Hi, we sell above-ground pools and accessories in the US, and our customers keep asking for a cleaner that does the floor by itself. I'd like you to design a corded robotic pool cleaner that we'll have made under contract, about 20,000 a year. It should cover the floor of a pool 6 m across in a two-hour session and turn back at the wall without help. It works 1.5 m down in chlorinated water and then gets left in the sun. Another team is doing the poolside supply. You get 24 V and 150 W at the robot, and they'll build in any timing you ask for. Allow 11 m of cable between the two.

I want at least 15 cubic metres of water an hour through the filter, and room for 1 kg of wet debris. The owner has to empty it without tools and without the dirt falling back out. Keep it to 5 kg without the cable, and within 550 mm long, 500 wide and 350 high so that it fits a garage shelf. People will haul it out full of water, so the handle must take 200 N, and they'll drag it to the side by the cable, so allow 100 N there. It should empty itself as it comes out. The electrics need IP68, and no finger may get at anything power-driven, whether the robot is open or shut.

The maker is a plastics moulder with an assembly line that works with hand tools and small presses. They won't take a mould with more than two slides, and they don't wind motors, so plan around that.

**Design reasoning**

## What the pool asks for

A 6 m pool has 28 m² of floor. The robot must move water, move itself, reverse at the wall and come back on another line. The hard limits are 150 W and 5 kg. The worst loads come at the poolside: 200 N on the handle and 100 N on the cable.

## One pump to clean and to drive

| Choice | For | Against |
|---|---|---|
| Pump plus geared wheel motor | steady traction | second sealed shaft, more cores in the cable, a controller |
| Two pumps, one for each direction | no valve | a second 1.4 kg motor in a 5 kg robot |
| One pump, reversed propeller | no valve | blows the dirt back off the cloth |
| **One pump, two opposed jets, a flap between them** | one motor, no electronics | the changeover must be made reliable |

I take the last. At 16 m³/h (4.4 l/s), a 52 mm outlet gives 2.1 m/s and 4.4 × 2.1 = 9 N of thrust. The jets rise at 32°, which leaves 8 N along the floor and 5 N pressing the robot down. Each jet's line crosses axle height between the axles, so with the drag near that height both axles stay loaded.

I estimate 0.35 m/s. The two intakes sweep 223 mm between them, so two hours cover 0.35 × 7,200 × 0.223 = 560 m², less the pauses and the waits at the wall.

## Changing direction with a pause

The supply team adds a timer that stops the pump for 2 s after each run of at least 6 / 0.35 = 17 s, the time to cross the pool. A flap 64 mm long hangs over the propeller and swings 30° to either side. Left alone it could fall back to the same seat, so two sprung lock bars and a two-armed catch put the change in order:

1. Running, the stream folds the open branch's bar back past the catch. The other bar leans on the flap.
2. In the pause the folded bar falls only as far as the catch. The leaning bar pushes the flap 5° past centre and props it there.
3. The restart throws the flap onto the other seat, and its horn lifts the catch to free the held bar.

The order doesn't depend on how fast the pump runs down.

## Turning on free wheels

With two fixed axles the robot would retrace its line. The front axle therefore lies in lengthwise slots. Leading, it is pushed square. Trailing, it drags back at one end while a pin holds the other, and skews by up to 5°. The way back is then an arc of 326 / tan 5° = 3.7 m radius. The pin has a hole on each side, so the owner can choose the hand.

The wheels run on 8 mm rods with 0.26 to 0.52 mm of play, which lets sand through.

## A motor that lives under water

A two-pole capacitor-run induction motor takes the AC directly and has no brushes. The maker buys stator and rotor as a set and presses them in.

- **Torque:** the propeller needs about 0.23 N m at 3,200 rpm; the motor gives 0.25, and 0.45 at its peak. That leaves 0.02 for the drag of seal and oil, which may be too little: measure it, and change propeller or motor if so.
- **Thrust:** 9 kPa on the 62 mm shroud is 27 N, taken by the lower 608 bearing.
- **Air gap:** 0.3 mm. The cap's spigot is cut in one setting with the bearing seat and enters the bore that holds the stator.
- **Pressure:** 54 ml of oil leaves 17 ml of air. Warmed by 50 K, the oil grows by about 2 ml, so the inside reaches (17/15) × (343/293) − 1 = 0.3 bar. A seal with two opposed lips faces both oil and pool.

Thirty-one vanes round the inlet leave gaps of 4 to 5 mm, and the epoxy bed stands high enough to leave no more above it. Seventeen vanes would leave about 10 mm, which stops a 12 mm finger but not a small child's. An open 52 mm outlet would let in a child's hand, with the propeller some 90 mm behind the seat, so four bars cross each outlet behind its flap, with gaps of 9 mm at most. Each valve half carries half of every bar, moulded on.

Both cost flow. Between the vanes the water runs at 2.2 m/s where it would run at 1.9, and between the bars at 3.0 where it would run at 2.35. If none of that speed is won back, (2.2² − 1.9² + 3.0² − 2.35²) / 2 = 2.4 kPa comes on top of the 9, and 18 m³/h falls to 18 × √(9 / 11.4) = 16 m³/h.

## A filter wrapped round the motor

The motor hangs into a well in the bag, which keeps the robot low. A plain top panel would leave about 0.24 m² of felt; four pleats bring it to 0.40 m², so the water crosses the cloth at 11 mm/s. A cage and ladders stop suction from closing the cloth. The tray carries the intakes, whose flaps fall shut, and lifts out with the dirt inside.

## Lifting, draining and the cable

Hung from its tail handle, the robot drains at the nose, so two of the three rubbery drain flaps sit there. The handle's legs are 161 mm apart, middle to middle: 200 × 161 / 4 = 8 N m on a section modulus near 900 mm³ at a finger scallop is 9 MPa. Four screws share the pull at 50 N each.

The cable has three 1 mm² cores in foamed jacket. At 60 g a metre against 64 g of water it should just float; a sample must confirm it. Over 12.2 m it drops 2.7 V at 6.3 A, so I ask for 27 V AC and the run capacitor at the supply. The US pool code (NEC 680) sets the contact limit at 15 V AC, so isolation and a ban on bathing while it runs must be settled with a test house. It enters through a sleeve, which is clamped onto it inside a dome on the crown, and bends round the valve to a keyed plug on the motor. Three leads run on through epoxy.

## Pieces and their tools

| Pieces | Material | Process |
|---|---|---|
| Hood, nozzles, handle halves, cable dome | ASA, for the sun | moulded |
| Base, valve halves, latch housings, well cage | ABS | moulded |
| Flaps, lock bars, catch, latches, spacers, steering pin | acetal | moulded |
| Bag holder, intake frames, pleat spacers, rubbing strips | PP | moulded |
| Wheels | HDPE | moulded |
| Propeller | PBT-GF30 | moulded |
| Drain flaps, cable sleeve | TPE | moulded |
| Floats, cable grip | foam | moulded |
| Can seal, lead grommet | NBR | pressed and cured |
| Motor cap | aluminium A380 | die-cast, machined, coated |
| Motor can | stainless 316 | drawn |
| Shaft | stainless 316 | turned, milled, ground, chromed |
| Axles | stainless 316 | turned |
| Hoops | stainless 316 | bent wire |
| Latch and lock springs | stainless 316, 301 | coiled |
| Bag panels | polyester felt | die-cut, sewn |
| Tags | PP film | die-cut, rolled |

At 20,000 a year, moulds suit nearly everything. Base and hood use two slides each, the limit. The valve halves are alike, so one mould makes both.

Bought in: motor set, bearings, shaft seal, connectors, clamp, cord, screws and clips. The metal, rubber and felt pieces must come finished from outside.

## Building it and opening it

The motor is closed, potted, filled with oil and screwed under the valve. Handle, strips, latches, cable entry and floats go onto the hood, then the pump is screwed in and the nozzles snap on. Drain flaps, axles, wheels and filter go into the base, and the hood latches down.

The owner lifts two latches and takes out the filter, which fits either way round. The cable dome unscrews from outside.

## Check against the brief

| Target | Verdict |
|---|---|
| 550 × 500 × 350 mm | met: about 494 × 441 × 296 with the axle fully skewed |
| 5 kg | **missed**: about 5.5 kg (motor 1.9, hood and valve 1.4, base and filter 1.4, wheels and axles 0.8). Thinner walls would weaken the lifting path and a smaller motor would cut the flow, so I ask you: may it weigh 5.5 kg? |
| 24 V, 150 W | met running by the motor's rating, if its torque suffices; **missed** for a moment at the start, which draws about 12 A (290 VA): I ask the supply team to allow for it, and that is open |
| 15 m³/h | 16 estimated, to be tested |
| 6 m pool in two hours | ample by area; the pattern is to be tested |
| Turning back at the wall | by timer and valve; to be tested |
| 11 m of cable | met, 12.2 m |
| 1 kg of debris | room met: 8.5 l − 2.5 (well) − 0.8 (pleats) = 5.2 l; its hold is to be tested, lifting the full tray |
| Emptying without tools, dirt kept in | no tools: met; the hem's hold on a full bag is to be tested |
| Handle, 200 N | grip 9 MPa; the path through hood and latches is to be tested |
| Cable, 100 N | 50 N a dome screw pulled upward, up to 100 × 64 / 34 = 188 N pulled sideways at the sleeve's tip; their hold and the clamp's are to be tested |
| IP68 at 1.5 m, self-draining, chlorine and sun | to be tested |
| Fingers | met by the gaps: 5 mm at most round the inlet, against 5.6 mm for a toddler's finger; 9 mm at most in the outlets, which stops a child's hand, with the propeller some 90 mm behind. Both are to be proved by a probe test |
| Maker's limits | met: two slides at most, in base and hood; the motor comes wound. Not shown: the stator's pressing force, to be worked out for the maker's small presses |

Weak spots still open:

- A worn shaft seal would let oil into the pool, so a harmless one must be specified.
- With no sensors, the robot waits at the wall until the timer acts.
- The 301 lock springs may pit in chlorinated water, the aluminium cap may corrode beside its stainless can, and these, the acetal pieces and the ABS base need ageing tests in chlorine and sun. If a latch spring breaks, the base can drop as the robot is hauled out. Both latch springs are therefore 316 wire, which resists pitting better than 304, and they must be aged in the same tests before release.

design.py (build123d, millimetres) builds the pieces and their assembly, and ends with product, the parts list, where each made piece names the folder of its shop programs. Its other words: bodies: what moves as one, the first standing still; joins: how the copies of a body hold; joints: a tree, each at 0 in the pose drawn; stops: copies that meet at the end of a range; rolls: how it runs on the floor; springs: their two ends; cables: drawn only; order: each copy with the way it comes from, and how far; show: about six seconds of the product at work; along: threaded on before the wire is fixed; bends: pressed aside as the other moves; carries: the load of its use; yearly: how many are made in a year; spec: the ratings, loads, sizes and flows of such a product; drives: what moves each axis; tolerances: datums, sizes and fits that matter, by piece. Part 1 of 3:

FILE: design.py
"""Jet-driven robotic pool cleaner: one pump filters the water and drives the robot on four free wheels.

x runs across the robot, y along its travel with the nose at -y, z up from the pool floor.
"""

from functools import cache
from math import acos, asin, atan, atan2, cos, degrees, hypot, pi, radians, sin, tan

from build123d import *


WALL = 2.8  # hood and base
THIN = 2.5  # valve, nozzles, handle, flaps
DRAFT, LEAST_DRAFT = 1, 0.55
PLAY = 0.2  # a side, between mouldings
PILOT = {2.9: 2.3, 3.5: 2.8, 4.2: 3.3}  # cored holes for thread-forming screws
PASS = {2.9: 3.3, 3.5: 3.9, 4.2: 4.6}

# Wheels and axles
WHEEL_R, WHEEL_W, TRACK = 69, 29, 388
RIM_R, NOTCHES, NOTCH_DEPTH, SPOKES, LUG_HEIGHT = WHEEL_R - 4.8, 16, 2.4, 8, 7
HUB_IN, HUB_OUT, WEB_AT = -24, 13, 9  # along the axle, from the middle of the tread; the hub stands proud, so that the clip goes on from the side
HUB_WAIST = (HUB_IN + HUB_OUT) / 2
AXLE_D, AXLE_Z, FRONT_Y, REAR_Y = 8, WHEEL_R, -160, 166
CLIP_D, CLIP_T, WASHER_T = 6, 0.7, 1.6  # DIN 6799 clip on an ISO 7089 washer
WASHER_X = TRACK / 2 + HUB_OUT + PLAY
CLIP_X = WASHER_X + WASHER_T
AXLE_L = 424
SPACER_L = 12.5
SPACER_X = TRACK / 2 + HUB_IN - PLAY - SPACER_L
SKEW, SKEW_MOST = 3.2, 5
KINGPIN_X = 151  # the front axle swivels between its steering pin and the end of its slot
PIN_D, PIN_X, PIN_Y, PIN_TOP, PIN_BOSS_Z = 6, 148, FRONT_Y - 7.5, 93, AXLE_Z + 5.5
PIN_HOLE, PIN_BEAD, PIN_SLIT = PIN_D + 0.3, 0.5, 1.6  # a slip fit; about 10 N pull the beads through

# Hood: contours as (height, half width, nose, tail)
RIM_Z, CROWN_Z = 85, 232
HOOD = [(RIM_Z, 167, -221, 192), (91, 166, -220, 190), (98, 164.5, -218.5, 188), (105, 163, -217, 185), (111, 159.5, -211.5, 179.5), (120, 153.5, -204.5, 171), (132, 144, -196, 160), (148, 131, -182, 144),
        (163, 118, -168, 129), (180, 104, -151, 112), (197, 88, -132, 95), (212, 70, -112, 80), (223, 52, -90, 63), (229, 36, -63, 44), (231, 28, -45, 31), (CROWN_Z, 23, -32, 22)]
POD_X, POD_Y, POD_L, POD_TOP, POD_BOW, POD_R, POD_DRAFT = 193, 18, 148, 146, 6, 12, 2
WINDOW_X, WINDOW_Y, WINDOW_W, WINDOW_L, WINDOW_BEVEL = 162, 1, 32, 73, 1.2
BEAD_OUT, BEAD_W, BEAD_H = 2.5, 18, 1.1
VENTS = [(x, -137) for x in (-134, 134)]
STRIP_L, STRIP_H, STRIP_Z, STRIP_X = 124, 16, 127, 202
STRIP_SCREWS, STRIP_PAD_X = (-40, 40), 184.8
HANDLE_Z, HANDLE_T, HANDLE_ROOT, HANDLE_Y, HANDLE_X, LEG_W, GRIP_W = 128, 24, 146, 231, 96, 31, 25
LEG_SCREWS = [(s * (HANDLE_X - LEG_W / 2), y) for s in (-1, 1) for y in (156, 166)]
GRIP_SCREWS = [(s * x, y) for s in (-1, 1) for x, y in ((32, 217), (78, 200))]
CABLE_D, CABLE_Y, CABLE_DOME_D, CABLE_DOME_H, SLEEVE_H, SLEEVE_NECK = 9, -1, 38, 28, 36, 17
CABLE_DOME_SCREWS, CABLE_DOME_FOOT = (-15, 15), 3.5
SLEEVE_BORE, SLEEVE_FLANGE, SLEEVE_TAIL_D = CABLE_D - 0.3, -5, 13
FLOAT_X, FLOAT_Y, FLOAT_Z, FLOAT_L, FLOAT_SEAT, FLOAT_WEB, FLOAT_SCREWS = 100, -16, 136, 184, 152, 10, (-55, 55)

# Latches, about their pivot
LATCH_X, LATCH_Z, LATCH_SWING = 174, POD_TOP - WALL - 2.3, 7
LATCH_PAD = POD_TOP - 0.8 - LATCH_Z
NOTCH_W, NOTCH_L = 16, 38  # for the finger, from the window's edge
HOOK, HOOK_RAMP = 4.5, 11
LATCH_SPRING_Z, LATCH_SPRING_D, LATCH_SPRING_WIRE, LATCH_SPRING_FREE = 112, 6, 0.6, 31
LATCH_SCREWS, LATCH_EAR_Z = [(-2, y) for y in (-44, 44)], 131
LATCH_WALL_X = WINDOW_X - WINDOW_W / 2 + (POD_TOP - WALL - LATCH_SPRING_Z) * tan(radians(DRAFT))
LATCH_SPRING_L = LATCH_X - THIN / 2 - LATCH_WALL_X
GUIDE_X, GUIDE_Y, GUIDE_H, GUIDE_TIP, GUIDE_SLOPE = 175, 63, 18, 13, 23  # fins in the pods' corners centre the hood from 5 aside before the hooks reach the deck

# Jets: the outlet's seat is the origin of nozzle and flap
PUMP_Y, JET_REACH, JET_Z, JET_ANGLE = -20, 106, 184, 32
BORE_R, THROAT_R, THROAT_L, SOCKET_L = 26, 30.5, 5, 14
SOCKET_R, BARB, BARB_Z, FINGER_W, FINGER_T = BORE_R + THIN + 0.1, 0.8, -11.6, 10, 1.3  # the nozzle's two snap fingers
MOUTH_CORNER = (37, -19, 21)  # centre and radius of the lower corners
FRONT_MOUTH = dict(crest=(16, 31), depth=25, tilt=0)  # centre height and radius of the top corner
REAR_MOUTH = dict(crest=(3, 38), depth=18, tilt=13)  # low in the tail
OUTLET_FLAP_R, OUTLET_HINGE, OUTLET_PIVOT_L = BORE_R + 1.6, (24, 2.1), 46
OUTLET_SWINGS = (83, 79)  # front and rear: until the flap meets its nozzle's funnel

# Valve, about the pump's axis
TUBE_Z, ELBOW_R, SHROUD_R, SHROUD_Z, CHAMBER_X = 171, 30, 31, 114, 32.5
DIVERTER_Z, DIVERTER_L, DIVERTER_SWING, TIP_GAP, PIVOT_D = 202, 64, 30, 0.7, 4
LOCK_Y, LOCK_Z, LOCK_L, LOCK_W, LOCK_T, LOCK_PEG, LOCK_POCKET_X = 41, 149, 44.2, 10, 3, 12, 15
# A lock bar above the horizontal: propping the flap, behind the seated flap, on its catch, in the stream, furthest
LOCK_DOWN, LOCK_LEANING, LOCK_CAUGHT, LOCK_STREAMED, LOCK_FOLDED = 5, 53, 86, 155, 175
LOCK_REST = degrees(acos((LOCK_Y - THIN / 2 - LOCK_T / 2) / (LOCK_L - LOCK_T / 2)))
COIL_R, COIL_WIRE, COIL_PITCH, COIL_TURNS, COIL_X, COIL_LEG = 3.2, 0.4, 0.5, 9, 5.5, 13
COIL_ANGLE = LOCK_REST + degrees(asin((COIL_R + COIL_WIRE / 2 + 1.25) / LOCK_PEG))
COIL_L = COIL_PITCH * (COIL_TURNS + COIL_ANGLE / 360)
CATCH_T, CATCH_W, CATCH_ROOT, CATCH_KNEE, CATCH_BITE = 0.8, 5.2, 5.6, 24, 3  # from the flap's hinge
KEY_T, KEY_W, KEY_Z, CATCH_POCKET_X = 1.6, 12, 9.6, 3
HORN_R, HORN_ANGLE = 20.3, 41  # it meets its arm of the catch 7 degrees before the flap seats, and lifts the shoe by 4.4
VALVE_SCREWS, VALVE_LUG = [(57, 204.5), (70, 139), (37.5, 131)], 6
GUARDS, GUARD_T, GUARD_FROM, GUARD_TO = (-15.9, -5.3, 5.3, 15.9), 3, -13, -3  # bars across each outlet, behind its flap's seat, with gaps of 9 at most
HANGER_X, HANGER_Y, HANGER_Z, EAR_T = 42, 60, 193, 3

# Motor, from the face between cap and can
MOTOR_Z, CAP_R, CAP_T, POST_R, POST_H, CAN_SCREW_R = 95, 53, 4, 57, 26, 48.5
POST_ANGLES = (45, 135, 225, 315)
STATOR_D = 76
CAN_R, CAN_T, CAN_DEPTH, CAN_POCKET = STATOR_D / 2 - 0.04, 1, 64.2, 10  # sized in its last draw to grip the stator
CAN_BAND = [-0.06, 0.03]  # of that bore
SPIGOT_R, SPIGOT_L = CAN_R + 0.03, 14  # cut in one setting with the bearing's seat; the screws draw it into the stator's own bore with about 1 kN
MOUTH_GAP, MOUTH_L = 1.2, 7.3  # the can's wider mouth, round the spigot
LIP_T, LIP_L = 1.3, 5.5  # of the can seal; it ends short of the mouth's floor, which leaves the rubber room to bulge
VANES, VANE_R, VANE_T, VANE_FROM = 31, (36, 41), 2.6, 25  # a fence round the pump's inlet, from one side of the epoxy bed to the other, with gaps of 4 to 5
SHAFT_D, ROTOR_SEAT_D, BEARING_D, BEARING_W, SEAL_D, SEAL_W = 8, 10, 22, 7, 19, 7  # bearings 608, seal 8 x 19 x 7
UPPER_BEARING_Z, LOWER_BEARING_Z, SEAL_Z = -3, -72.5, 5
WAVE_H, WAVE_FREE = 1.25, 2.1  # the wave washer under the lower bearing, as fitted and free
STACK_Z, STACK_L, STATOR_BORE, WINDING_H = -51, 36, 40, 10
PROP_Z, PROP_H, PROP_R, PROP_PITCH, BLADES = 19, 18, 29.5, 60, 3  # 16 cubic metres an hour at 9 kPa and 0.23 N m
BLADE = [(4, 3.6, 3), (12, 10, 2.8), (20, 15, 2.3), (30, 17, 1.7)]  # radius, half chord, thickness
SHAFT_TOP = PROP_Z + PROP_H - THIN
END_D, FLAT_X, CONE_Z, CONE_L = 6.5, 2.5, 14.5, 2.5  # the seal's lips clear the flat and climb a cone, as DIN 3760 asks
COLLAR_D, ROTOR_GRIP = 11, 8
SOCKET_X, LEAD_X, LEAD_Z, LEAD_D, LEAD_PITCH, TROUGH_H, OIL_X = 52, 28, 9.5, 2.4, 3.2, 14.6, -27
LEAD_HOLE, LEAD_TAPER, GROMMET_H = 11, 4, 2

# Base and filter but for the pods' boxes and the lobe under the nose
DECK_Z, FLOOR_Z = RIM_Z - 3, 12
TUB_X, TUB_Y, TUB_R = 142, 146, 26
SKIRT_X, SKIRT_NOSE, SKIRT_TAIL, SKIRT_Z, BOX_Z = 156, -198, 177, 58, 42
INSIDE_Z = FLOOR_Z + WALL
INTAKE_L, INTAKE_W, INTAKE_X, INTAKE_Y = 127, 32, 48, 100
INTAKE_HINGE, INTAKE_SWING, INTAKE_SCREWS = (19.5, 2.2), 70, [(x, -6) for x in (-71, 71)]
HOLDER_INSET, HOLDER_H, HOLDER_FLOOR, HOLDER_LIP, CORD_D = 9.2, 24, 2, 3.9, 6  # the hem's cord is squeezed by a third between holder and tub
HOOP_X, HOOP_Y, HOOP_D, HOOP_R = 96, 131, 4, 8
BAG_T, BAG_TOP, FOLD_R, PLEATS, PLEAT_W, PLEAT_Z = 1, 131, 2, (-108, -84, 84, 108), 8, 59
BAG_X, BAG_Y, BAG_R = [size - HOLDER_INSET + HOLDER_LIP for size in (TUB_X, TUB_Y, TUB_R)]  # inside the cloth
WELL_X, WELL_Y, WELL_Z, WELL_DRAFT = 73, 82, INSIDE_Z + HOLDER_FLOOR + BAG_T, 3  # long enough to take the motor with the filter either way round
CAGE_PITCH, CAGE_RIBS, CAGE_R, CAGE_RIM, CAGE_RIM_T, CAGE_RING_W = 18, (7, 8), 8, 7, 3, BEARING_D + 10
RUNGS, RUNG_PITCH = 16, 18
HOOP_Z, LIP_Z = INSIDE_Z + THIN, INSIDE_Z + HOLDER_H - THIN
HOOP_H = BAG_TOP - BAG_T - HOOP_Z - HOOP_D / 2 - 0.1
HEM_Z = LIP_Z - CORD_D - 1
SUMP_X, SUMP_Y, WEIR_Z = 66, 160.5, 42  # a bay behind the filter, on its clean side
DRAIN_L, DRAIN_W, DRAIN_T, DRAIN_STUD, DRAIN_STUDS, DRAIN_SLOTS = 126, 18, 1.2, 4, (-4.5, 4.5), (15, 28, 41, 54)
DRAINS = [((-72, -180, DECK_Z), 12), ((72, -180, DECK_Z), 12), ((0, 150.4, FLOOR_Z), 9)]  # place and slot width: in the nose, which hangs lowest from the handle, and in the sump

# On the cable
GRIP_D, GRIP_L = 42, 96
TAG_L, TAG_W, TAG_T, TAG_WRAP = 70, 34, 0.5, 300


# ---------------------------------------------------------------- drafted shapes

def prism(face, z0, z1, draft=DRAFT):
    """A face drawn from z0 to z1, narrowing by the draft as it goes."""
    face = face if face.normal_at().Z > 0 else -face
    way = (0, 0, abs(z1 - z0))
    solid = Solid.extrude_taper(face, way, draft) if draft else Solid.extrude(face, way)
    return Pos(0, 0, z0) * (solid if z1 > z0 else solid.mirror(Plane.XY))


def block(x0, x1, y0, y1, z0, z1, r=0, draft=DRAFT):
    """A rounded box with these sizes at z0, narrowing toward z1; a negative draft widens it."""
    if draft < 0:
        g = abs(z1 - z0) * tan(radians(-draft))
        return block(x0 - g, x1 + g, y0 - g, y1 + g, z1, z0, r and r + g, -draft)
    face = Face.make_rect(x1 - x0, y1 - y0)
    return Pos((x0 + x1) / 2, (y0 + y1) / 2) * prism(face.fillet_2d(r, face.vertices()) if r else face, z0, z1, draft)


def post(d, z0, z1, at=(0, 0), draft=DRAFT):
    """A round of diameter d at z0, narrowing toward z1; a negative draft widens it."""
    h, plane = abs(z1 - z0), Plane((*at, z0), x_dir=(1, 0, 0), z_dir=(0, 0, z1 - z0))
    return Solid.make_cone(d / 2, d / 2 - h * tan(radians(draft)), h, plane) if draft else Solid.make_cylinder(d / 2, h, plane)


def hole(d, z0, z1, at=(0, 0)):
    return post(d, z0, z1, at, 0)


def cored(d, z0, z1, at=(0, 0)):
    """A moulded pilot hole whose pin comes from z0; it has the diameter d halfway along."""
    return post(d + abs(z1 - z0) * tan(radians(LEAST_DRAFT)), z0, z1, at, LEAST_DRAFT)


def polygon(*points):
    return Face(Wire.make_polygon(points))


def turned(*points):
    """A solid of revolution about z through (radius, z) points."""
    return Solid.revolve(polygon(*[(r, 0, z) for r, z in points]), 360, Axis.Z)


def polar(r, angle):
    return r * cos(radians(angle)), r * sin(radians(angle))


def both_sides(solid):
    return [solid, solid.mirror(Plane.YZ)]


def both_ends(solid):
    return [solid, solid.mirror(Plane.XZ)]


# ---------------------------------------------------------------- nozzles

JET = Plane((0, -JET_REACH, JET_Z), x_dir=(1, 0, 0), z_dir=(0, *polar(1, 180 - JET_ANGLE))).location
PUMP_ENDS = [Pos(0, PUMP_Y) * Rot(0, 0, turn) for turn in (0, 180)]  # front, rear


def mouth_outline(crest, inset=0, circle=None):
    """The rounded triangle of a nozzle, or a circle split to match it."""
    (cx, cy, cr), (ty, tr) = MOUTH_CORNER, crest
    side = degrees(atan2(cx, ty - cy) - asin((tr - cr) / hypot(cx, ty - cy)))
    corners = [((cx, cy), cr, -90, side), ((0, ty), tr, side, 180 - side), ((-cx, cy), cr, 180 - side, 270)]
    arcs = [[Vector(centre) + Vector(polar(r - inset, a)) for a in (a0, (a0 + a1) / 2, a1)] for centre, r, a0, a1 in corners]
    sides = [[a[2], (a[2] + b[0]) / 2, b[0]] for a, b in zip(arcs, arcs[1:] + arcs[:1])]
    edges = []
    for arc, line in zip(arcs, sides):
        if circle:
            edges += [Edge.make_three_point_arc(*[p.normalized() * circle for p in run]) for run in (arc, line)]
        else:
            edges += [Edge.make_three_point_arc(*arc), Edge.make_line(line[0], line[2])]
    return Wire(edges)


def mouth_reach(depth, tilt, **_):
    """How far the lowest edge of a nozzle's mouth lies ahead of the seat."""
    return depth + (MOUTH_CORNER[2] - MOUTH_CORNER[1]) * tan(radians(tilt))


def ahead_of(depth, tilt):
    return Pos(0, 0, depth) * Rot(-tilt, 0, 0) * block(-90, 90, -90, 90, 0, 70, draft=0)


def funnel(crest, reach, grow=0):
    throat, mouth = mouth_outline(crest, circle=THROAT_R + grow), mouth_outline(crest, THIN - grow)
    return Solid.make_loft([Pos(0, 0, THROAT_L - grow / 2) * throat, Pos(0, 0, reach - grow / 2) * mouth], ruled=True)


def trunnion_slot():
    """Takes an outlet flap's trunnions, and behind them the valve's keys."""
    (y, z), half = OUTLET_HINGE, OUTLET_PIVOT_L / 2 + PLAY
    r = PIVOT_D / 2 + PLAY
    return block(-half, half, y - r, y + r, z + r, -SOCKET_L - 1, draft=-0.6)


def finger_rooms():
    """What sets a snap finger free on each side of the socket: two slits, and a relief behind it."""
    half, root, end = FINGER_W / 2, -1.2, -SOCKET_L - 1
    slits = both_ends(block(SOCKET_R - 2, SOCKET_R + 6, half, half + 1.8, root, end, draft=-0.6))
    relief = block(SOCKET_R - 2, SOCKET_R + 6, -half - 1, half + 1, root, end, draft=-0.6) - post(2 * (SOCKET_R + FINGER_T + 0.15), 0, end, draft=0.6)
    return both_sides(relief + slits)


def nozzle(crest, depth, tilt):
    reach, hinge_y, half = mouth_reach(depth, tilt), OUTLET_HINGE[0], OUTLET_PIVOT_L / 2
    with BuildPart() as skirt_room:
        add(prism(Face(mouth_outline(crest, THIN)), reach, -20, -0.75))
        add(ahead_of(depth - THIN, tilt), mode=Mode.SUBTRACT)
    with BuildPart() as part:
        add(prism(Face(mouth_outline(crest)), reach, -16, 0.7))
        add(skirt_room.part, mode=Mode.SUBTRACT)
        add(Pos(0, 0, -3) * Rot(160, 0, 0) * block(-90, 90, -90, 90, 0, 70, draft=0), mode=Mode.SUBTRACT)
        add(funnel(crest, reach, 2.1))
        add(post(2 * (THROAT_R + 2.05), THROAT_L - 1, -2.2))
        add(post(2 * (SOCKET_R + 2.2), 0, -SOCKET_L))
        add(block(-half - 2.3, half + 2.3, hinge_y - 4.1, hinge_y + 4.1, THROAT_L + 9, -SOCKET_L, 3, LEAST_DRAFT))
        add(funnel(crest, reach), mode=Mode.SUBTRACT)
        add(turned((0, THROAT_L), (THROAT_R, THROAT_L), (THROAT_R - 0.15, 0), (SOCKET_R + 0.13, 0), (SOCKET_R, BARB_Z - 0.4), (SOCKET_R + 0.4, -SOCKET_L), (0, -SOCKET_L)), mode=Mode.SUBTRACT)
        # barbs that snap into the valve's groove; their backs slope at 45 degrees, so a push of about 45 N from under the hood frees the nozzle
        add(turned((SOCKET_R + 0.6, BARB_Z + BARB + 0.6), (SOCKET_R - BARB, BARB_Z), (SOCKET_R - BARB, BARB_Z - 0.5), (SOCKET_R + 0.3, -SOCKET_L), (SOCKET_R + 0.6, -SOCKET_L))
            & block(-40, 40, -FINGER_W / 2 - 0.9, FINGER_W / 2 + 0.9, 0, -SOCKET_L, draft=0))
        add([trunnion_slot(), *finger_rooms()], mode=Mode.SUBTRACT)
        if tilt:
            add(ahead_of(depth, tilt), mode=Mode.SUBTRACT)
    return part.part


def make_front_nozzle():
    return nozzle(**FRONT_MOUTH)


def make_rear_nozzle():
    return nozzle(**REAR_MOUTH)


def make_outlet_flap():
    with BuildPart() as part:
        with BuildSketch():
            Circle(OUTLET_FLAP_R)
            split(bisect_by=Plane.XZ.offset(-OUTLET_HINGE[0]))
        extrude(amount=THIN)
        with Locations((0, *OUTLET_HINGE)):
            Cylinder(PIVOT_D / 2, OUTLET_PIVOT_L, rotation=(0, 90, 0))
    return part.part


# ---------------------------------------------------------------- hood

def contour(z, w, nose, tail):
    """One level of the hood: a bowed nose, full hips, a slight waist and a square tail."""
    bow, tuck, r, length = 0.09 * w, 0.05 * w, 0.08 * w + 5, tail - nose
    half = [(0.3 * w, nose + 0.06 * bow), (w - tuck - r, nose + 0.7 * bow), (w - tuck, nose + bow), (w - 0.6 * tuck, nose + bow + r), (1.01 * w, nose + 0.15 * length + r),
            (0.98 * w, nose + 0.5 * length), (w, tail - 0.15 * length - 1.3 * r), (w - 0.4 * tuck, tail - 1.3 * r), (w - 1.6 * tuck, tail), (w - tuck - 2 * r, tail), (0.3 * w, tail)]
    points = [(0, tail), *[(-x, y) for x, y in half[::-1]], (0, nose - 0.02 * bow), *half]
    return Wire([Edge.make_bspline([(x, y, z) for x, y in points], list(range(len(points) + 1)), 3, periodic=True)])


def smoothed(rows):
    """Twice as many rows, on the curve that the given ones outline."""
    between = [tuple(p * k + q * (1 - k) for p, q in zip(a, b)) for a, b in zip(rows, rows[1:]) for k in (0.75, 0.25)]
    return [rows[0], *between[1:-1], rows[-1]]


def inward(rows, wall):
    """The rows of the surface that lies a wall's thickness further in."""
    out = []
    for k, (z, *sizes) in enumerate(rows):
        a, b = rows[max(k - 1, 0)], rows[min(k + 1, len(rows) - 1)]
        slopes = [atan2(b[0] - a[0], abs(q - p)) for p, q in zip(a[1:], b[1:])]
        drop = wall * cos(sum(slopes) / 3)
        out.append((z - drop, *[size + way * (wall - drop * cos(s)) / sin(s) for size, way, s in zip(sizes, (-1, 1, -1), slopes)]))
    return out


def pod_outline(inset=0):
    x, half = POD_X - inset, POD_L / 2 - inset
    with BuildSketch() as sketch:
        with BuildLine():
            side = ThreePointArc((x - POD_BOW, -half), (x, 0), (x - POD_BOW, half))
            Polyline(side @ 1, (100, half), (100, -half), side @ 0)
        make_face()
        fillet(sketch.vertices().group_by(Axis.X)[-1], POD_R - inset)
    return Pos(0, POD_Y) * sketch.face()


def pod(wall=0):
    solid = prism(pod_outline(wall), inward(smoothed(HOOD), wall)[0][0], POD_TOP - wall, POD_DRAFT)
    return solid.fillet(7 - wall, solid.edges().group_by(Axis.Z)[-1].sort_by(Axis.X)[1:])


def on_pod_root(edge):
    box = edge.bounding_box()
    return max(abs(box.min.X), abs(box.max.X)) < HOOD[0][1] + 5 and max(abs(box.min.Y - POD_Y), abs(box.max.Y - POD_Y)) < POD_L / 2 + 1 and box.size.Z + box.size.Y > 10 and RIM_Z + 1 < box.max.Z < POD_TOP + 1


@cache
def hood_body(wall=0):
    """The hood as a solid; with a wall, the room inside it, which reaches past the rim."""
    with BuildPart() as body:
        add(Solid.make_loft([contour(*row) for row in inward(smoothed(HOOD), wall)]))
        add(both_sides(pod(wall)))
        fillet(body.edges().filter_by(on_pod_root), 6 + wall)
    return body.part.solid()


def roof(x, y):
    """The height of the hood's inside."""
    return max(p.Z for p, _ in hood_body(WALL).find_intersection_points(Axis((x, y, 0), (0, 0, 1))))


def jet_openings(beyond=10):
    """The holes in the hood that the nozzles are pushed through."""
    gap = 0.35 + beyond * tan(radians(0.7))
    return [end * JET * prism(Face(mouth_outline(mouth["crest"], -gap)), mouth_reach(**mouth) + beyond, -22, 0.7) for end, mouth in zip(PUMP_ENDS, (FRONT_MOUTH, REAR_MOUTH))]


def handle_seats(grow=0):
    """Pockets in the tail for the handle's legs."""
    g = grow + 0.3
    return both_sides(block(HANDLE_X - LEG_W - g, HANDLE_X + g, HANDLE_ROOT - g, HANDLE_Y, HANDLE_Z - HANDLE_T / 2 - grow, 170, 9 + grow, -DRAFT))


def outlet_bead():
    """The right half of the soft ridge that the hood raises round the front nozzle."""
    outline, jet = mouth_outline(FRONT_MOUTH["crest"], -BEAD_OUT), PUMP_ENDS[0] * JET
    skin, sill = hood_body().faces().sort_by(SortBy.AREA)[-1], -MOUTH_CORNER[0] / outline.length
    rays = [Axis.Z.located(jet * Pos(outline @ ((sill + k / 36) % 1))) for k in range(19)]
    spots = [skin.find_intersection_points(ray)[0] for ray in rays]
    way = Edge.make_spline([p for p, _ in spots], tangents=[(1, 0, 0), (-1, 0, 0)])
    with BuildLine() as section:
        crest = ThreePointArc((-BEAD_H, -BEAD_W / 2), (BEAD_H, 0), (-BEAD_H, BEAD_W / 2))
        Line(crest @ 1, crest @ 0)
    return Solid.make_loft([Plane(p, x_dir=normal, z_dir=way.tangent_at(p)) * section.wire() for p, normal in spots])


HANGERS = [(x, PUMP_Y + y) for x in (-HANGER_X, HANGER_X) for y in (-HANGER_Y, HANGER_Y)]
FLOAT_POSTS = [(x, FLOAT_Y + y) for x in (-FLOAT_X, FLOAT_X) for y in FLOAT_SCREWS]
LATCH_POSTS = [(s * (WINDOW_X + x), WINDOW_Y + y) for s in (-1, 1) for x, y in LATCH_SCREWS]
HOOP_FEET = [(x, y) for x in (-HOOP_X, HOOP_X) for y in (-HOOP_Y, HOOP_Y)]
DRAIN_NOTCHES = both_sides(block(165, 170, POD_Y - POD_L / 2 - 8, POD_Y - POD_L / 2 + 6, RIM_Z - 1, RIM_Z + 12, draft=3))
VENT_HOLES = [post(3, 130, 160, at, -DRAFT) for at in VENTS]
STRIP_HOLES = [Plane.YZ * hole(PASS[2.9], STRIP_PAD_X, 300, (POD_Y + y, STRIP_Z)) for y in STRIP_SCREWS]


@cache
def make_hood():
    bosses = [(at, HANGER_Z, 4.2) for at in HANGERS] + [(at, FLOAT_SEAT, 4.2) for at in FLOAT_POSTS] + [(at, LATCH_EAR_Z, 3.5) for at in LATCH_POSTS]
    with BuildPart() as room:
        add(hood_body(WALL))
        add(handle_seats(WALL), mode=Mode.SUBTRACT)
        add([post(2 * d, z, CROWN_Z, at, -0.6) for at, z, d in bosses], mode=Mode.SUBTRACT)
        add([block(x - 0.7, x + 0.7, y - 8, y + 8, FLOAT_SEAT + FLOAT_WEB, 200, draft=-0.6) for x, y in FLOAT_POSTS], mode=Mode.SUBTRACT)
        add([post(6.4, CROWN_Z - 11, CROWN_Z, (0, CABLE_Y + y), -0.6) for y in CABLE_DOME_SCREWS], mode=Mode.SUBTRACT)
        for x, y in HOOP_FEET:  # crossed ribs hold the filter down by its hoops
            with Locations((x, y * (1 - 12 / HOOP_Y))):
                add([block(-a, a, -b, b, BAG_TOP + 0.3, 200, draft=-LEAST_DRAFT) for a, b in ((0.7, 7), (7, 0.7))], mode=Mode.SUBTRACT)
        for y in STRIP_SCREWS:  # pads under the screws of the rubbing strips
            add(both_sides(Pos(STRIP_PAD_X, POD_Y + y, STRIP_Z) * block(0.07, 12, -4, 4, -7, 20, draft=-LEAST_DRAFT)), mode=Mode.SUBTRACT)
    with BuildPart() as part:
        add([hood_body(), *both_sides(outlet_bead())])
        add(room.part, mode=Mode.SUBTRACT)
        add(jet_openings() + handle_seats(), mode=Mode.SUBTRACT)
        for z, draft in ((POD_TOP - WALL - 0.5, 0), (POD_TOP - WINDOW_BEVEL, -60)):  # the latches' windows and their bevelled rims
            add(both_sides(Pos(WINDOW_X, WINDOW_Y) * block(-WINDOW_W / 2, WINDOW_W / 2, -WINDOW_L / 2, WINDOW_L / 2, z, POD_TOP + 0.2, 3, draft)), mode=Mode.SUBTRACT)
        add(DRAIN_NOTCHES + VENT_HOLES, mode=Mode.SUBTRACT)
        add([cored(PILOT[d], z, roof(*at) - 0.3, at) for at, z, d in bosses], mode=Mode.SUBTRACT)
        add([hole(PASS[3.5], RIM_Z + 25, HANDLE_Z, at) for at in LEG_SCREWS], mode=Mode.SUBTRACT)
        add([cored(PILOT[2.9], CROWN_Z - 11, CROWN_Z + 1, (0, CABLE_Y + y)) for y in CABLE_DOME_SCREWS], mode=Mode.SUBTRACT)
        add(block(-8.5, 14, CABLE_Y - 8.5, CABLE_Y + 8.5, CROWN_Z - 6, CROWN_Z + 1, 8, 0), mode=Mode.SUBTRACT)
        add([side for pin in STRIP_HOLES for side in both_sides(pin)], mode=Mode.SUBTRACT)
    return part.part


def strip_body(wall=0):
    """The rubbing strip before the pod's curve is taken out of its back."""
    half, r = STRIP_L / 2 - wall, 420 - wall
    with BuildPart() as body:
        add(Plane.YZ * block(-half, half, wall - STRIP_H / 2, STRIP_H / 2 - wall, -22, 1, 5 - wall, 2))
        add(Rot(0, 0, 180) * hole(2 * r, -20, 20, (420, 0)), mode=Mode.INTERSECT)
        fillet(body.faces().sort_by(Axis.X)[-1].edges(), 3 - wall)
    return body.part


def pod_flank():
    """The cone that a pod's outer face lies on, seen from the strip."""
    r = (POD_L ** 2 / 4 + POD_BOW ** 2) / (2 * POD_BOW)
    return Pos(POD_X - r - STRIP_X, 0) * Rot(0, 0, 180) * post(2 * r, RIM_Z - STRIP_Z, STRIP_Z - RIM_Z, draft=POD_DRAFT)


def make_rubbing_strip():
    with BuildPart() as part:
        add(strip_body())
        add(strip_body(2), mode=Mode.SUBTRACT)
        add([Plane.YZ * post(5.8, -20, -3.2, (y, 0), -DRAFT) for y in STRIP_SCREWS])
        add([Plane.YZ * cored(PILOT[2.9], -21, -3.6, (y, 0)) for y in STRIP_SCREWS], mode=Mode.SUBTRACT)
        add(pod_flank(), mode=Mode.SUBTRACT)
    return part.part


def handle_outline(inset=0):
    """A bow with five finger scallops inside its grip."""
    outer, inner, root, back = HANDLE_X - inset, HANDLE_X - LEG_W + inset, HANDLE_ROOT + inset, HANDLE_Y - inset
    pitch, hollow = 21, 22
    sag = lambda x: x * x / 620
    with BuildLine() as edge:
        grip = ThreePointArc((-outer, back - sag(outer)), (0, back), (outer, back - sag(outer)))
        fingers = ThreePointArc(*[(x, HANDLE_Y - GRIP_W + inset - sag(x)) for x in (inner, 0, -inner)])
        Polyline(grip @ 1, (outer, root), (inner, root), fingers @ 0)
        Polyline(fingers @ 1, (-inner, root), (-outer, root), grip @ 0)
    scallops = [Pos(x, HANDLE_Y - GRIP_W - 18.7 - sag(x)) * Face(Wire.make_circle(hollow + inset)) & polygon((-inner, 0), (inner, 0), (inner, back), (-inner, back)) for x in range(-2 * pitch, 3 * pitch, pitch)]
    face = (Face(edge.wire()) - scallops).face()
    face = face.fillet_2d(26 - inset, face.vertices().filter_by(lambda v: abs(v.X) > outer - 0.1 and v.Y > root + 1))
    face = face.fillet_2d(9 - inset, face.vertices().filter_by(lambda v: abs(v.X) < inner - 1 and v.Y < back - 10 or v.Y < root + 1))
    return face.fillet_2d(3 + inset, face.vertices().filter_by(lambda v: abs(abs(v.X) - inner) < 0.01 and v.Y > root + 20))


@cache
def handle_half(wall=0):
    top, r = HANDLE_T / 2 - wall, 7 - wall
    rows = [(0, 0), (0.1, (top - r) / 2), *[(0.3 + r - r * cos(radians(a)), top - r + r * sin(radians(a)) / sin(radians(80))) for a in (0, 20, 40, 60, 80)]]
    return Solid.make_loft([Pos(0, 0, z) * handle_outline(wall + inset).outer_wire() for inset, z in rows])


def make_handle_top():
    with BuildPart() as part:
        add(handle_half())
        add(handle_half(THIN), mode=Mode.SUBTRACT)
        for at in LEG_SCREWS + GRIP_SCREWS:  # each boss ends in a spigot that enters the lower half
            add([post(7, 0, HANDLE_T / 2 - 1, at, -DRAFT), post(5.2, 0, -1.5, at)])
            add(cored(PILOT[3.5], -2, HANDLE_T / 2 - 2, at), mode=Mode.SUBTRACT)
    return part.part


def make_handle_bottom():
    with BuildPart() as part:
        add(handle_half())
        add(handle_half(THIN), mode=Mode.SUBTRACT)
        add([post(8, 0, HANDLE_T / 2 - 1, at, -DRAFT) for at in LEG_SCREWS] + [post(11, 0, HANDLE_T / 2 - 2, at, -DRAFT) for at in GRIP_SCREWS])
        for x, y in LEG_SCREWS:  # ribs tie each boss to the leg's walls
            add([block(x - a, x + a, y - b, y + b, 0.5, HANDLE_T / 2, draft=-LEAST_DRAFT) & handle_half(THIN / 2) for a, b in ((0.7, 10), (LEG_W / 2, 0.7))])
        add([post(7.2, 4, HANDLE_T, at, -DRAFT) for at in GRIP_SCREWS], mode=Mode.SUBTRACT)
        for at in LEG_SCREWS + GRIP_SCREWS:
            add([cored(PASS[3.5], 0, HANDLE_T / 2, at), hole(5.4, 0, 1.7, at)], mode=Mode.SUBTRACT)
    return part.part


def cable_dome_body(wall=0):
    r, top = CABLE_DOME_D / 2 - wall, CABLE_DOME_H - wall
    with BuildPart() as body:
        with BuildSketch(Plane.XZ):
            with BuildLine():
                side = TangentArc((r, 0), (13 - 0.6 * wall, top), tangent=(-0.04, 1))
                Polyline(side @ 1, (0, top), (0, 0), side @ 0)
            make_face()
        revolve()
    return body.part


def dome_notches(grow=0):
    """Room for the heads of the dome's screws; grown, the walls round it."""
    r, y = 3 + grow, CABLE_DOME_SCREWS[1]
    return both_ends(block(-r, r, y - r, y + 12, 0 if grow else CABLE_DOME_FOOT, CABLE_DOME_H + 1, r - 0.1, -DRAFT))


def make_cable_dome():
    with BuildPart() as part:
        add(cable_dome_body())
        fillet(part.edges().sort_by(Axis.Z)[-1], 2)
        add([cable_dome_body(2) - dome_notches(1.5), *dome_notches()], mode=Mode.SUBTRACT)
        add([cored(PASS[2.9], 0, CABLE_DOME_FOOT, (0, y)) for y in CABLE_DOME_SCREWS] + [hole(SLEEVE_NECK, CABLE_DOME_H - 3, CABLE_DOME_H)], mode=Mode.SUBTRACT)
    return part.part


def make_cable_sleeve():
    """Buttons into the dome. An ear clamp squeezes its tail onto the jacket, and a pull on the cable passes through a steel shim into the dome."""
    bore, neck, tail = SLEEVE_BORE / 2, SLEEVE_NECK / 2, SLEEVE_TAIL_D / 2
    with BuildPart() as part:
        add(turned((bore, -14), (tail, -14), (tail, SLEEVE_FLANGE), (9.7, SLEEVE_FLANGE), (9.7, -2), (neck, -2), (neck, 0), (9.3, 0), (8, SLEEVE_H - 1), (7, SLEEVE_H), (bore, SLEEVE_H)))
        with Locations([(0, 0, z) for z in (11, 19, 27)]):
            add(turned((7.4, -0.7), (10, -1.2), (10, 1.2), (7.4, 0.7)), mode=Mode.SUBTRACT)
    return part.part


def make_float():
    """Closed-cell foam under the hood's flank."""
    half, inner, rise = FLOAT_L / 2, -32, FLOAT_SEAT - FLOAT_Z
    with BuildPart() as part:
        add(block(inner, 26, -half, half, 0, 64, 12, 2))
        add(Pos(26, 0, 9) * Rot(0, 48, 0) * block(-120, 30, -100, 100, 0, 60, draft=0), mode=Mode.SUBTRACT)
        for y in FLOAT_SCREWS:
            add([post(8.5, rise, 64, (0, y), -DRAFT), post(16, rise, -1, (0, y), -2), post(18, rise + FLOAT_WEB, 64, (0, y), -2)], mode=Mode.SUBTRACT)
    return part.part


# ---------------------------------------------------------------- latches

def make_latch():
    """A bell crank: a finger under the pad draws the hook in from under the deck with 10 N, and then lifts the hood by it."""
    top, hook, half = LATCH_PAD, DECK_Z - 2 * PLAY - LATCH_Z, WINDOW_L / 2 - 0.4
    inner, outer, leg = WINDOW_X - WINDOW_W / 2 + 0.6 - LATCH_X, WINDOW_X + WINDOW_W / 2 - 1 - LATCH_X, THIN / 2
    tip = hook - THIN - HOOK_RAMP
    peg = LATCH_SPRING_L - (LATCH_Z - LATCH_SPRING_Z) * tan(radians(LATCH_SWING)) + 0.1
    with BuildPart() as part:
        with BuildSketch(Plane.XZ):
            Polygon((inner, top), (inner, top - 2.2), (0, top - 2.7), (outer, top - 2.5), (outer, top), align=None)
        extrude(amount=half, both=True)
        with BuildSketch(Plane.XY.offset(top)):
            Polygon((inner, 0.4 - half), (0, -half), (outer, 0.1 - half), (outer, half - 0.1), (0, half), (inner, half - 0.4), align=None)
            fillet(vertices().filter_by(lambda v: abs(v.X) > 1), 2.6)
            with Locations((WINDOW_X - WINDOW_W / 2 - LATCH_X, 0)):
                Ellipse(NOTCH_W, NOTCH_L / 2, mode=Mode.SUBTRACT)
        extrude(amount=-3, mode=Mode.INTERSECT)
        with BuildSketch(Plane.XY.offset(top - 0.5)):  # zigzag grip rib
            for k in range(8):
                with Locations((-4.6, -26.25 + 7.5 * k)):
                    SlotCenterToCenter(13, 1.8, rotation=35 if k % 2 else -35)
        extrude(amount=1.2)
        with BuildSketch(Plane.YZ):
            Polygon((-10, hook - 4), (-6.5, tip), (6.5, tip), (10, hook - 4), (10, hook + 4), (16, hook + 6), (16, -30), (half - 0.3, -4), (half - 0.3, top - 1),
                    (0.3 - half, top - 1), (0.3 - half, -4), (-16, -30), (-16, hook + 6), (-10, hook + 4), align=None)
        extrude(amount=leg, both=True)
        add(Plane.XZ * hole(PIVOT_D, -half - 4, half + 4))
        add(Plane.YZ * block(-9.9, 9.9, hook - THIN, hook, leg, leg + HOOK, draft=0.6))
        for y in (-5, 0, 5):  # ramps, in one slope from the leg's point to the hook's tip
            add(Plane.XZ * prism(polygon((0, hook - 1), (0, tip), (leg + HOOK, tip), (leg + HOOK, hook - 1)), y - 1, y + 1, 0))
        add(Plane.XZ * prism(polygon((0, tip), (leg + HOOK, hook - THIN + 0.3), (leg + HOOK + 1, hook - THIN + 0.3), (leg + HOOK + 1, tip)), -12, 12, 0), mode=Mode.SUBTRACT)
        add(Plane.YZ * post(4, -leg, -leg - peg, (0, LATCH_SPRING_Z - LATCH_Z), 0.6))
    return part.part


def well_plan(grow):
    """The window's outline, with a channel that the hook goes down."""
    with BuildSketch() as sketch:
        RectangleRounded(WINDOW_W + 2 * grow, WINDOW_L + 2 * grow, 3 + grow)
        RectangleRounded(LATCH_X - WINDOW_X + THIN / 2 + HOOK + 1.5 + grow, 22 + 2 * grow, 1 + grow, align=(Align.MIN, Align.CENTER))
    return sketch.face()


def latch_well(grow=0):
    return prism(well_plan(grow), POD_TOP - WALL, RIM_Z + PLAY)


def make_latch_housing():
    """A well under the window, which bears the latch and keeps unfiltered water out of the hood."""
    top, foot, pivot, wall_x = POD_TOP - WALL, RIM_Z + PLAY, LATCH_X - WINDOW_X, LATCH_WALL_X - WINDOW_X
    with BuildPart() as part:
        add([prism(well_plan(2.2), LATCH_EAR_Z, z) for z in (top, foot)])
        for x, y in LATCH_SCREWS:
            add(block(x - 6, x + 6, min(y, 0) - 4.2, max(y, 0) + 4.2, LATCH_EAR_Z, LATCH_EAR_Z - EAR_T, 3, 0))
            add(hole(PASS[3.5], LATCH_EAR_Z - EAR_T, LATCH_EAR_Z, (x, y)), mode=Mode.SUBTRACT)
        add(latch_well(), mode=Mode.SUBTRACT)
        add(block(pivot - 2.2, pivot + 2.2, -45, 45, LATCH_Z, top + 1, draft=0), mode=Mode.SUBTRACT)
        add(Plane.XZ * hole(PIVOT_D + 2 * PLAY, -45, 45, (pivot, LATCH_Z)), mode=Mode.SUBTRACT)
        # stops for the latch's leg, and three ribs that cradle its spring
        add(both_ends(block(pivot + THIN / 2 - 0.03, WINDOW_W / 2 + 0.5, 12.7, 14.5, foot, foot + 10)))
        add([block(wall_x - 1.2, wall_x + 3, y - 1, y + 1, foot, LATCH_SPRING_Z + z, draft=0.6) for y, z in ((-4, 3), (0, -3.2), (4, 3))])
    return part.part


def make_latch_spring():
    with BuildPart() as part:
        add(hole(LATCH_SPRING_D, 0, LATCH_SPRING_L))
        add(hole(LATCH_SPRING_D - 2 * LATCH_SPRING_WIRE, 0, LATCH_SPRING_L), mode=Mode.SUBTRACT)
    return part.part


# ---------------------------------------------------------------- valve

# The valve changes over in the same order however fast the pump runs down:
# - running, the stream folds the open branch's lock bar past its arm of the catch; the seated flap's horn lifts the other arm, whose bar drops onto the flap's back;
# - in the pause the folded bar falls no further than its catch, while the leaning bar pushes the flap 5 degrees past centre and props it there;
# - the restart throws the flap onto the other seat.

def valve_body(grow=0):
    """Half of the water's way: shroud, V-shaped chamber, both branches and the pockets of lock bars and catch. Grown by a wall, the valve's outside."""
    past = 0 if grow else 1
    elbow = JET_REACH - (JET_Z - TUBE_Z) / tan(radians(JET_ANGLE))
    end = Vector(0, JET_REACH, JET_Z) + Vector(0, *polar(past, JET_ANGLE))
    with BuildLine() as way:
        FilletPolyline((0, -end.Y, end.Z), (0, -elbow, TUBE_Z), (0, elbow, TUBE_Z), end, radius=ELBOW_R)
    path, seat = way.wire(), THIN / 2 + CHAMBER_X * tan(radians(DRAFT))
    with BuildSketch() as chamber:
        with BuildLine():
            tip = CenterArc((0, 0), DIVERTER_L - THIN / 2 + TIP_GAP, 270 - DIVERTER_SWING, 2 * DIVERTER_SWING)
            Polyline(tip @ 0, (0, 0), tip @ 1)
        make_face()
        offset(amount=seat + grow)
        Circle(PIVOT_D / 2 + 1.2 + grow)
    with BuildSketch() as pocket:
        side = [(LOCK_Y + 7, -8), (LOCK_Y + 3, -0.5), (CATCH_KNEE - 4, -0.5), (KEY_W / 2 + 0.05, KEY_Z - KEY_T), (KEY_W / 2 + 0.05, KEY_Z + KEY_T + 0.05)]
        Polygon(*side, *[(-y, z) for y, z in side[::-1]], align=None)
        offset(amount=grow)
    with BuildPart() as body:
        add(Solid.sweep(Face(Wire.make_circle(BORE_R + grow, Plane(path @ 0, x_dir=(-1, 0, 0), z_dir=path % 0))), path))
        add(Plane.YZ * Pos(0, DIVERTER_Z) * prism(chamber.face(), 0, CHAMBER_X + grow))
        add(Plane.YZ * Pos(0, DIVERTER_Z) * prism(pocket.face(), 0, CATCH_POCKET_X + grow, LEAST_DRAFT))
        add(Rot(0, 0, 180) * hole(2 * (SHROUD_R + grow), SHROUD_Z - past, TUBE_Z - BORE_R + 2))
        add(both_ends(Plane.YZ * block(LOCK_Y - 5 - grow, LOCK_Y + 6 + grow, LOCK_Z - 5 - grow, LOCK_Z + 8, 0, LOCK_POCKET_X + grow, 1 + grow)))
        split(bisect_by=Plane.YZ)
    return body.part


def ear(y, z, x, width, slot):
    """A plate that stands out from the parting face, with an open slot for a screw at (x, y); z is its top there."""
    g = x * tan(radians(LEAST_DRAFT))
    plate = Plane.YZ * block(y - width / 2, y + width / 2, z - EAR_T - g, z + g, 0, x + 6, draft=LEAST_DRAFT)
    return plate - [hole(slot, z - 5, z + 2, (x, y)), Plane.YZ * block(y - slot / 2, y + slot / 2, z - 5, z + 2, x, x + 7, draft=-2)]


@cache
def make_valve_half():
    """Two alike close on each other: the lugs at one end are cored for the screws that pass those at the other."""
    post_x, post_y = polar(POST_R, POST_ANGLES[0])
    sill = LOCK_Z + 5 * tan(radians(LOCK_DOWN)) - LOCK_T / 2 / cos(radians(LOCK_DOWN))
    hinge_y, spigot, shelf = OUTLET_HINGE[0], BORE_R + THIN, MOTOR_Z + POST_H + EAR_T
    with BuildPart() as part:
        add(valve_body(THIN))
        add(both_ends(ear(HANGER_Y, HANGER_Z, HANGER_X, 18, PASS[4.2])))
        for y in (HANGER_Y - 7.5, HANGER_Y + 7.5):  # gussets under the hangers
            add(both_ends(Plane.YZ * block(y - 1.3, y + 1.3, TUBE_Z, HANGER_Z - 1, 0, HANGER_X + 5, draft=LEAST_DRAFT)
                          & Plane.XZ * prism(polygon((0, TUBE_Z), (spigot - 1, TUBE_Z + 1), (HANGER_X + 6, HANGER_Z - 2), (0, HANGER_Z)), -100, 100, 0)))
        add(both_ends(ear(post_y, shelf, post_x, 22, 4.5)))
        add(both_ends(Plane.YZ * block(post_y + 8, post_y + 10.5, shelf - 1, TUBE_Z, 0, post_x + 5, draft=LEAST_DRAFT)  # gussets over the motor's ears
                      & Plane.XZ * prism(polygon((0, shelf - 2), (post_x + 6, shelf - 2), (spigot - 2, TUBE_Z - 4), (0, TUBE_Z - 4)), -100, 100, 0)))
        add(Plane.YZ * post(PIVOT_D + 5.4, CHAMBER_X, CHAMBER_X + 8, (0, DIVERTER_Z)))
        add(both_ends(Plane.YZ * post(PIVOT_D + 5, LOCK_POCKET_X, LOCK_POCKET_X + 8, (LOCK_Y, LOCK_Z))))
        for y, z in VALVE_SCREWS:
            add([Plane.YZ * post(9, 0, VALVE_LUG, (-y, z)), Plane.YZ * post(9, 0, 11, (y, z)), Plane.YZ * post(5.2, 0, -1.5, (y, z))])
        for y, z in VALVE_SCREWS[:2]:  # webs that tie the lugs to the branches
            add(both_ends(Plane.YZ * block(y - 1.2, y + 1.2, *sorted((z, TUBE_Z)), 0, VALVE_LUG - 0.5)))
        # shoulder, snap groove and key for each nozzle; the shoulder leaves the snap finger's tip free for a blade
        add(both_ends(JET * (hole(2 * spigot + 4, -SOCKET_L - 2.2, -SOCKET_L - 0.15) & block(-40, spigot - 0.2, -40, 40, 0, -2 * SOCKET_L, draft=0))))
        add(both_ends(JET * turned((spigot - BARB, BARB_Z - 1), (spigot + 0.1, 0.05 - SOCKET_L), (spigot + 0.1, BARB_Z + BARB + 0.1), (spigot - BARB, BARB_Z))), mode=Mode.SUBTRACT)
        add(both_ends(JET * (Plane.YZ * block(hinge_y - PIVOT_D / 2, hinge_y + PIVOT_D / 2, -SOCKET_L - 1, -0.05, 0, OUTLET_PIVOT_L / 2 - 0.3, draft=LEAST_DRAFT))))
        add(block(-60, 0, -150, 150, 100, 250, draft=0) - [Plane.YZ * post(5.2, 0, -1.5, at) for at in VALVE_SCREWS], mode=Mode.SUBTRACT)
        add(valve_body(), mode=Mode.SUBTRACT)
        add(turned((0, SHROUD_Z), (SHROUD_R + 1.2, SHROUD_Z), (SHROUD_R - 0.5, SHROUD_Z + 2.5), (0, SHROUD_Z + 2.5)), mode=Mode.SUBTRACT)
        add(both_ends(Plane.YZ * block(LOCK_Y - 7.4, LOCK_Y - 5.1, LOCK_Z - 5.5, sill - 0.08, 0, 13, draft=-DRAFT)))
        add(both_ends(Plane.YZ * Pos(0, DIVERTER_Z + KEY_Z) * block(KEY_T / 2 + 0.05, KEY_W / 2 + 1, -KEY_T, -0.05, CATCH_POCKET_X + 0.5, 0, draft=LEAST_DRAFT)))  # ledges under the catch's key
        for y in GUARDS:  # half bars, which meet those of the other half and keep hands out of the outlets
            add(both_ends(JET * (Plane.YZ * block(y - GUARD_T / 2, y + GUARD_T / 2, GUARD_FROM, GUARD_TO, BORE_R + 1, 0.1, 1.2) & hole(2 * BORE_R + 2, -20, 0))))
        add(Plane.YZ * cored(PIVOT_D + 2 * PLAY, CHAMBER_X - 1, CHAMBER_X + 5.5, (0, DIVERTER_Z)), mode=Mode.SUBTRACT)
        add(both_ends(Plane.YZ * cored(PIVOT_D + 2 * PLAY, LOCK_POCKET_X - 1, LOCK_POCKET_X + 5.5, (LOCK_Y, LOCK_Z))), mode=Mode.SUBTRACT)
        for y, z in VALVE_SCREWS:
            add([Plane.YZ * cored(PASS[3.5], 0, VALVE_LUG, (-y, z)), Plane.YZ * hole(5.4, 0, 1.7, (-y, z)), Plane.YZ * cored(PILOT[3.5], -2, 11, (y, z))], mode=Mode.SUBTRACT)
    return part.part


def make_diverter():
    half = CHAMBER_X - 0.3
    with BuildSketch(Plane.YZ) as horn:
        with Locations(polar(HORN_R, HORN_ANGLE - 90)):
            Circle(1)
        tip = Vector(polar(HORN_R, HORN_ANGLE - 90))
        Polygon((0, 0), (0, 1 - HORN_R), tip + Vector(polar(1, -80)), tip + Vector(polar(1, HORN_ANGLE)), align=None)
    with BuildPart() as part:
        with BuildSketch(Plane.YZ):
            SlotCenterPoint((0, -(DIVERTER_L - THIN / 2) / 2), (0, 0), THIN)
        extrude(amount=half, both=True)
        add(Plane.YZ * hole(PIVOT_D, -half - 5, half + 5))
        add(both_ends(Solid.extrude(Pos(-2, 0) * horn.sketch.face(), (4, 0, 0)) & Plane.XZ * block(-1.1, 1.1, -30, 5, 0, -HORN_R, draft=LEAST_DRAFT)))
    return part.part

def make_lock_catch():
    """Two spring arms on a key, about the flap's hinge. Each ends in a shoe that lets its lock bar out and holds it there; lifted, an arm is strained by 0.5%."""
    sole, face = LOCK_Z + LOCK_L - CATCH_BITE - DIVERTER_Z, LOCK_Y - polar(LOCK_L - LOCK_T / 2, LOCK_CAUGHT)[0] - LOCK_T / 2
    with BuildPart() as part:
        with BuildSketch(Plane.YZ) as section:
            slope = atan2(CATCH_ROOT - sole, CATCH_KNEE - KEY_T / 2)
            Polygon((KEY_T / 2, CATCH_ROOT), (CATCH_KNEE, sole), (face, sole), (face, sole + 4.5), (face - CATCH_T, sole + 4.5), (face - CATCH_T, sole + CATCH_T),
                    (CATCH_KNEE + CATCH_T * tan(slope / 2), sole + CATCH_T), (KEY_T / 2, CATCH_ROOT + CATCH_T / cos(slope)), align=None)
            Polygon((0, PIVOT_D / 2 + 1.2), (KEY_T / 2, PIVOT_D / 2 + 1.2), (KEY_T / 2, KEY_Z), (KEY_W / 2, KEY_Z), (KEY_W / 2, KEY_Z + KEY_T), (0, KEY_Z + KEY_T), align=None)
            for corner, r in (((CATCH_KNEE, sole), 4), ((CATCH_KNEE, sole + CATCH_T), 4 - CATCH_T), ((face - CATCH_T, sole + CATCH_T), 0.5), ((KEY_T / 2, CATCH_ROOT), 0.3), ((KEY_T / 2, CATCH_ROOT + 1), 0.6)):
                fillet(section.vertices().sort_by_distance(corner)[0], r)
            mirror(about=Plane.YZ)
        extrude(amount=CATCH_W / 2, both=True)
    return part.part


def make_lock_bar():
    """Its blade points along +y from the pivot."""
    collar = LOCK_POCKET_X - 0.3
    with BuildPart() as part:
        with BuildSketch(Plane.YZ):
            SlotCenterPoint(((LOCK_L - LOCK_T / 2) / 2, 0), (0, 0), LOCK_T)
        extrude(amount=LOCK_W / 2, both=True)
        add(Plane.YZ * hole(PIVOT_D, -collar - 5, collar + 5))
        add(Plane.YZ * hole(5.4, -collar, collar))  # arbor for the spring
        add(Plane.YZ * hole(2.5, -12.5, 12.5, (LOCK_PEG, 0)))  # peg for the spring's leg
    return part.part


def make_lock_spring():
    """A torsion spring about x: one leg lies on the branch's floor, the other on the lock bar's peg."""
    length, r = COIL_L, COIL_WIRE / 2
    with BuildPart() as part:
        add(Plane.YZ * (hole(2 * (COIL_R + r) + 0.02, -r - 0.01, length + r + 0.01) - hole(2 * (COIL_R - r) - 0.02, -1, length + 1)))
        add(Plane.XZ * hole(COIL_WIRE, 0, COIL_LEG, (0, -COIL_R)))
        add(Rot(COIL_ANGLE, 0, 0) * (Plane.XZ * hole(COIL_WIRE, 0, -COIL_LEG, (length, -COIL_R))))
    return part.part


# ---------------------------------------------------------------- motor

POSTS = [polar(POST_R, a) for a in POST_ANGLES]
CAN_SCREWS = [polar(CAN_SCREW_R, a) for a in POST_ANGLES]
SEAL_BED, BOSS_TOP = 0.75, SEAL_Z + SEAL_W + THIN


def trough(grow=0):
    """The plan of the epoxy bed, from the socket to the leads' hole."""
    with BuildSketch() as sketch:
        SlotCenterPoint(((LEAD_X + SOCKET_X) / 2, 0), (SOCKET_X, 0), 17 + 2 * grow)
    return sketch.face()


def trough_room(top):
    return prism(trough(), TROUGH_H, CAP_T, 3) & block(0, 80, -20, 20, 0, top, draft=0)


def lead_hole(z0, z1, grow=0):
    """It widens toward the oil, whose pressure seats the grommet."""
    return post(LEAD_HOLE + 2 * (grow - z0 * tan(radians(LEAD_TAPER))), z0, z1, draft=LEAD_TAPER)


@cache
def cap_casting():
    """The cap as it leaves the die, with cored leads for its bores and screw holes."""
    with BuildSketch() as pair:
        with Locations((CAN_SCREW_R, 0), (POST_R, 0)):
            Circle(4.7)
        fillet(pair.vertices().filter_by(lambda v: abs(v.Y) > 0.1), 2)
    with BuildPart() as part:
        add(post(2 * CAP_R, 0, CAP_T, draft=2))
        add([Rot(0, 0, a) * prism(pair.face(), 0, POST_H, 1.2) for a in POST_ANGLES])
        add(prism(trough(2.6), 0, TROUGH_H, 2))
        vane = block(*VANE_R, -VANE_T / 2, VANE_T / 2, CAP_T, SHROUD_Z - MOTOR_Z - 0.5, 0.9, 1.8)
        add([Rot(0, 0, VANE_FROM + k * (360 - 2 * VANE_FROM) / (VANES - 1)) * vane for k in range(VANES)])  # the epoxy bed closes the rest
        fillet(part.edges().filter_by_position(Axis.Z, CAP_T - 0.01, CAP_T + 0.01).filter_by(lambda e: hypot(e.center().X, e.center().Y) < CAP_R - 1), 0.8)
        add(block(-CAP_R - 0.3, 8 - CAP_R, -10, 10, 0, CAP_T, 1.5))  # pad for the gate
        add(turned((0, BOSS_TOP), (12, BOSS_TOP), (13, BOSS_TOP - 1), (13.4, CAP_T + 1.5), (15, CAP_T), (15, 0), (14.2, -0.8), (14, -3.5), (0, -3.5)))
        add(turned((SPIGOT_R, 0), (SPIGOT_R, SEAL_BED), (41.9, SEAL_BED), (42, SEAL_BED + 1), (44.6, SEAL_BED + 1), (44.8, 0)), mode=Mode.SUBTRACT)  # bed of the can seal
        add(turned((SPIGOT_R - 3.4, SEAL_BED), (SPIGOT_R + 0.65, SEAL_BED), (SPIGOT_R + 0.3, -SPIGOT_L), (SPIGOT_R - 2.6, -SPIGOT_L)))
        add([trough_room(TROUGH_H), Pos(LEAD_X, 0) * lead_hole(0, CAP_T)], mode=Mode.SUBTRACT)
        floor = SEAL_Z + SEAL_W - 0.4
        add(turned((0, -3.5), (BEARING_D / 2 - 0.3, -3.5), (BEARING_D / 2 - 0.8, 3.6), (SEAL_D / 2 - 0.3, 3.6), (SEAL_D / 2 - 0.8, floor), (5.3, floor), (5, BOSS_TOP), (0, BOSS_TOP)), mode=Mode.SUBTRACT)
        for at in POSTS + CAN_SCREWS:
            add([post(3.2, 0, 7, at, 3.7), post(3.2, POST_H, POST_H - 7, at, 3.7)], mode=Mode.SUBTRACT)
    return part.part


TAP_DEPTH, DRILL_DEPTH = 10.5, 13  # M4
BEARING_SEAT_D = BEARING_D + 0.02  # H7: the bearing slides in with retaining compound, and no pressing force passes its balls
SEAL_LEAD, SPIGOT_LEAD = 0.5, 0.6  # lead-ins, at 30 degrees for the shaft seal's jacket and at 45 for the can


def tapped(at, z, way):
    """An M4 hole that enters at z, with its drill's point."""
    return Pos(*at, z) * turned(*[(r, way * h) for r, h in ((0, 0), (2, 0), (2, TAP_DEPTH), (1.65, TAP_DEPTH), (1.65, DRILL_DEPTH), (0, DRILL_DEPTH + 0.6))])


def make_motor_cap():
    top = UPPER_BEARING_Z + BEARING_W
    with BuildPart() as part:
        add(cap_casting())
        add(turned((0, -3.5), (BEARING_D / 2 + 0.4, -3.5), (BEARING_SEAT_D / 2, -3.1), (BEARING_SEAT_D / 2, top), (SEAL_D / 2 + SEAL_LEAD, top),
                   (SEAL_D / 2, top + SEAL_LEAD / tan(radians(30))), (SEAL_D / 2, SEAL_Z + SEAL_W), (0, SEAL_Z + SEAL_W)), mode=Mode.SUBTRACT)
        add(turned((SPIGOT_R, SEAL_BED), (SPIGOT_R + 1, SEAL_BED), (SPIGOT_R + 1, -SPIGOT_L), (SPIGOT_R - SPIGOT_LEAD, -SPIGOT_L), (SPIGOT_R, SPIGOT_LEAD - SPIGOT_L)), mode=Mode.SUBTRACT)
        add([tapped(at, 0, 1) for at in CAN_SCREWS] + [tapped(at, POST_H, -1) for at in POSTS], mode=Mode.SUBTRACT)
        add(hole(4, 0, CAP_T, (OIL_X, 0)), mode=Mode.SUBTRACT)
    return part.part
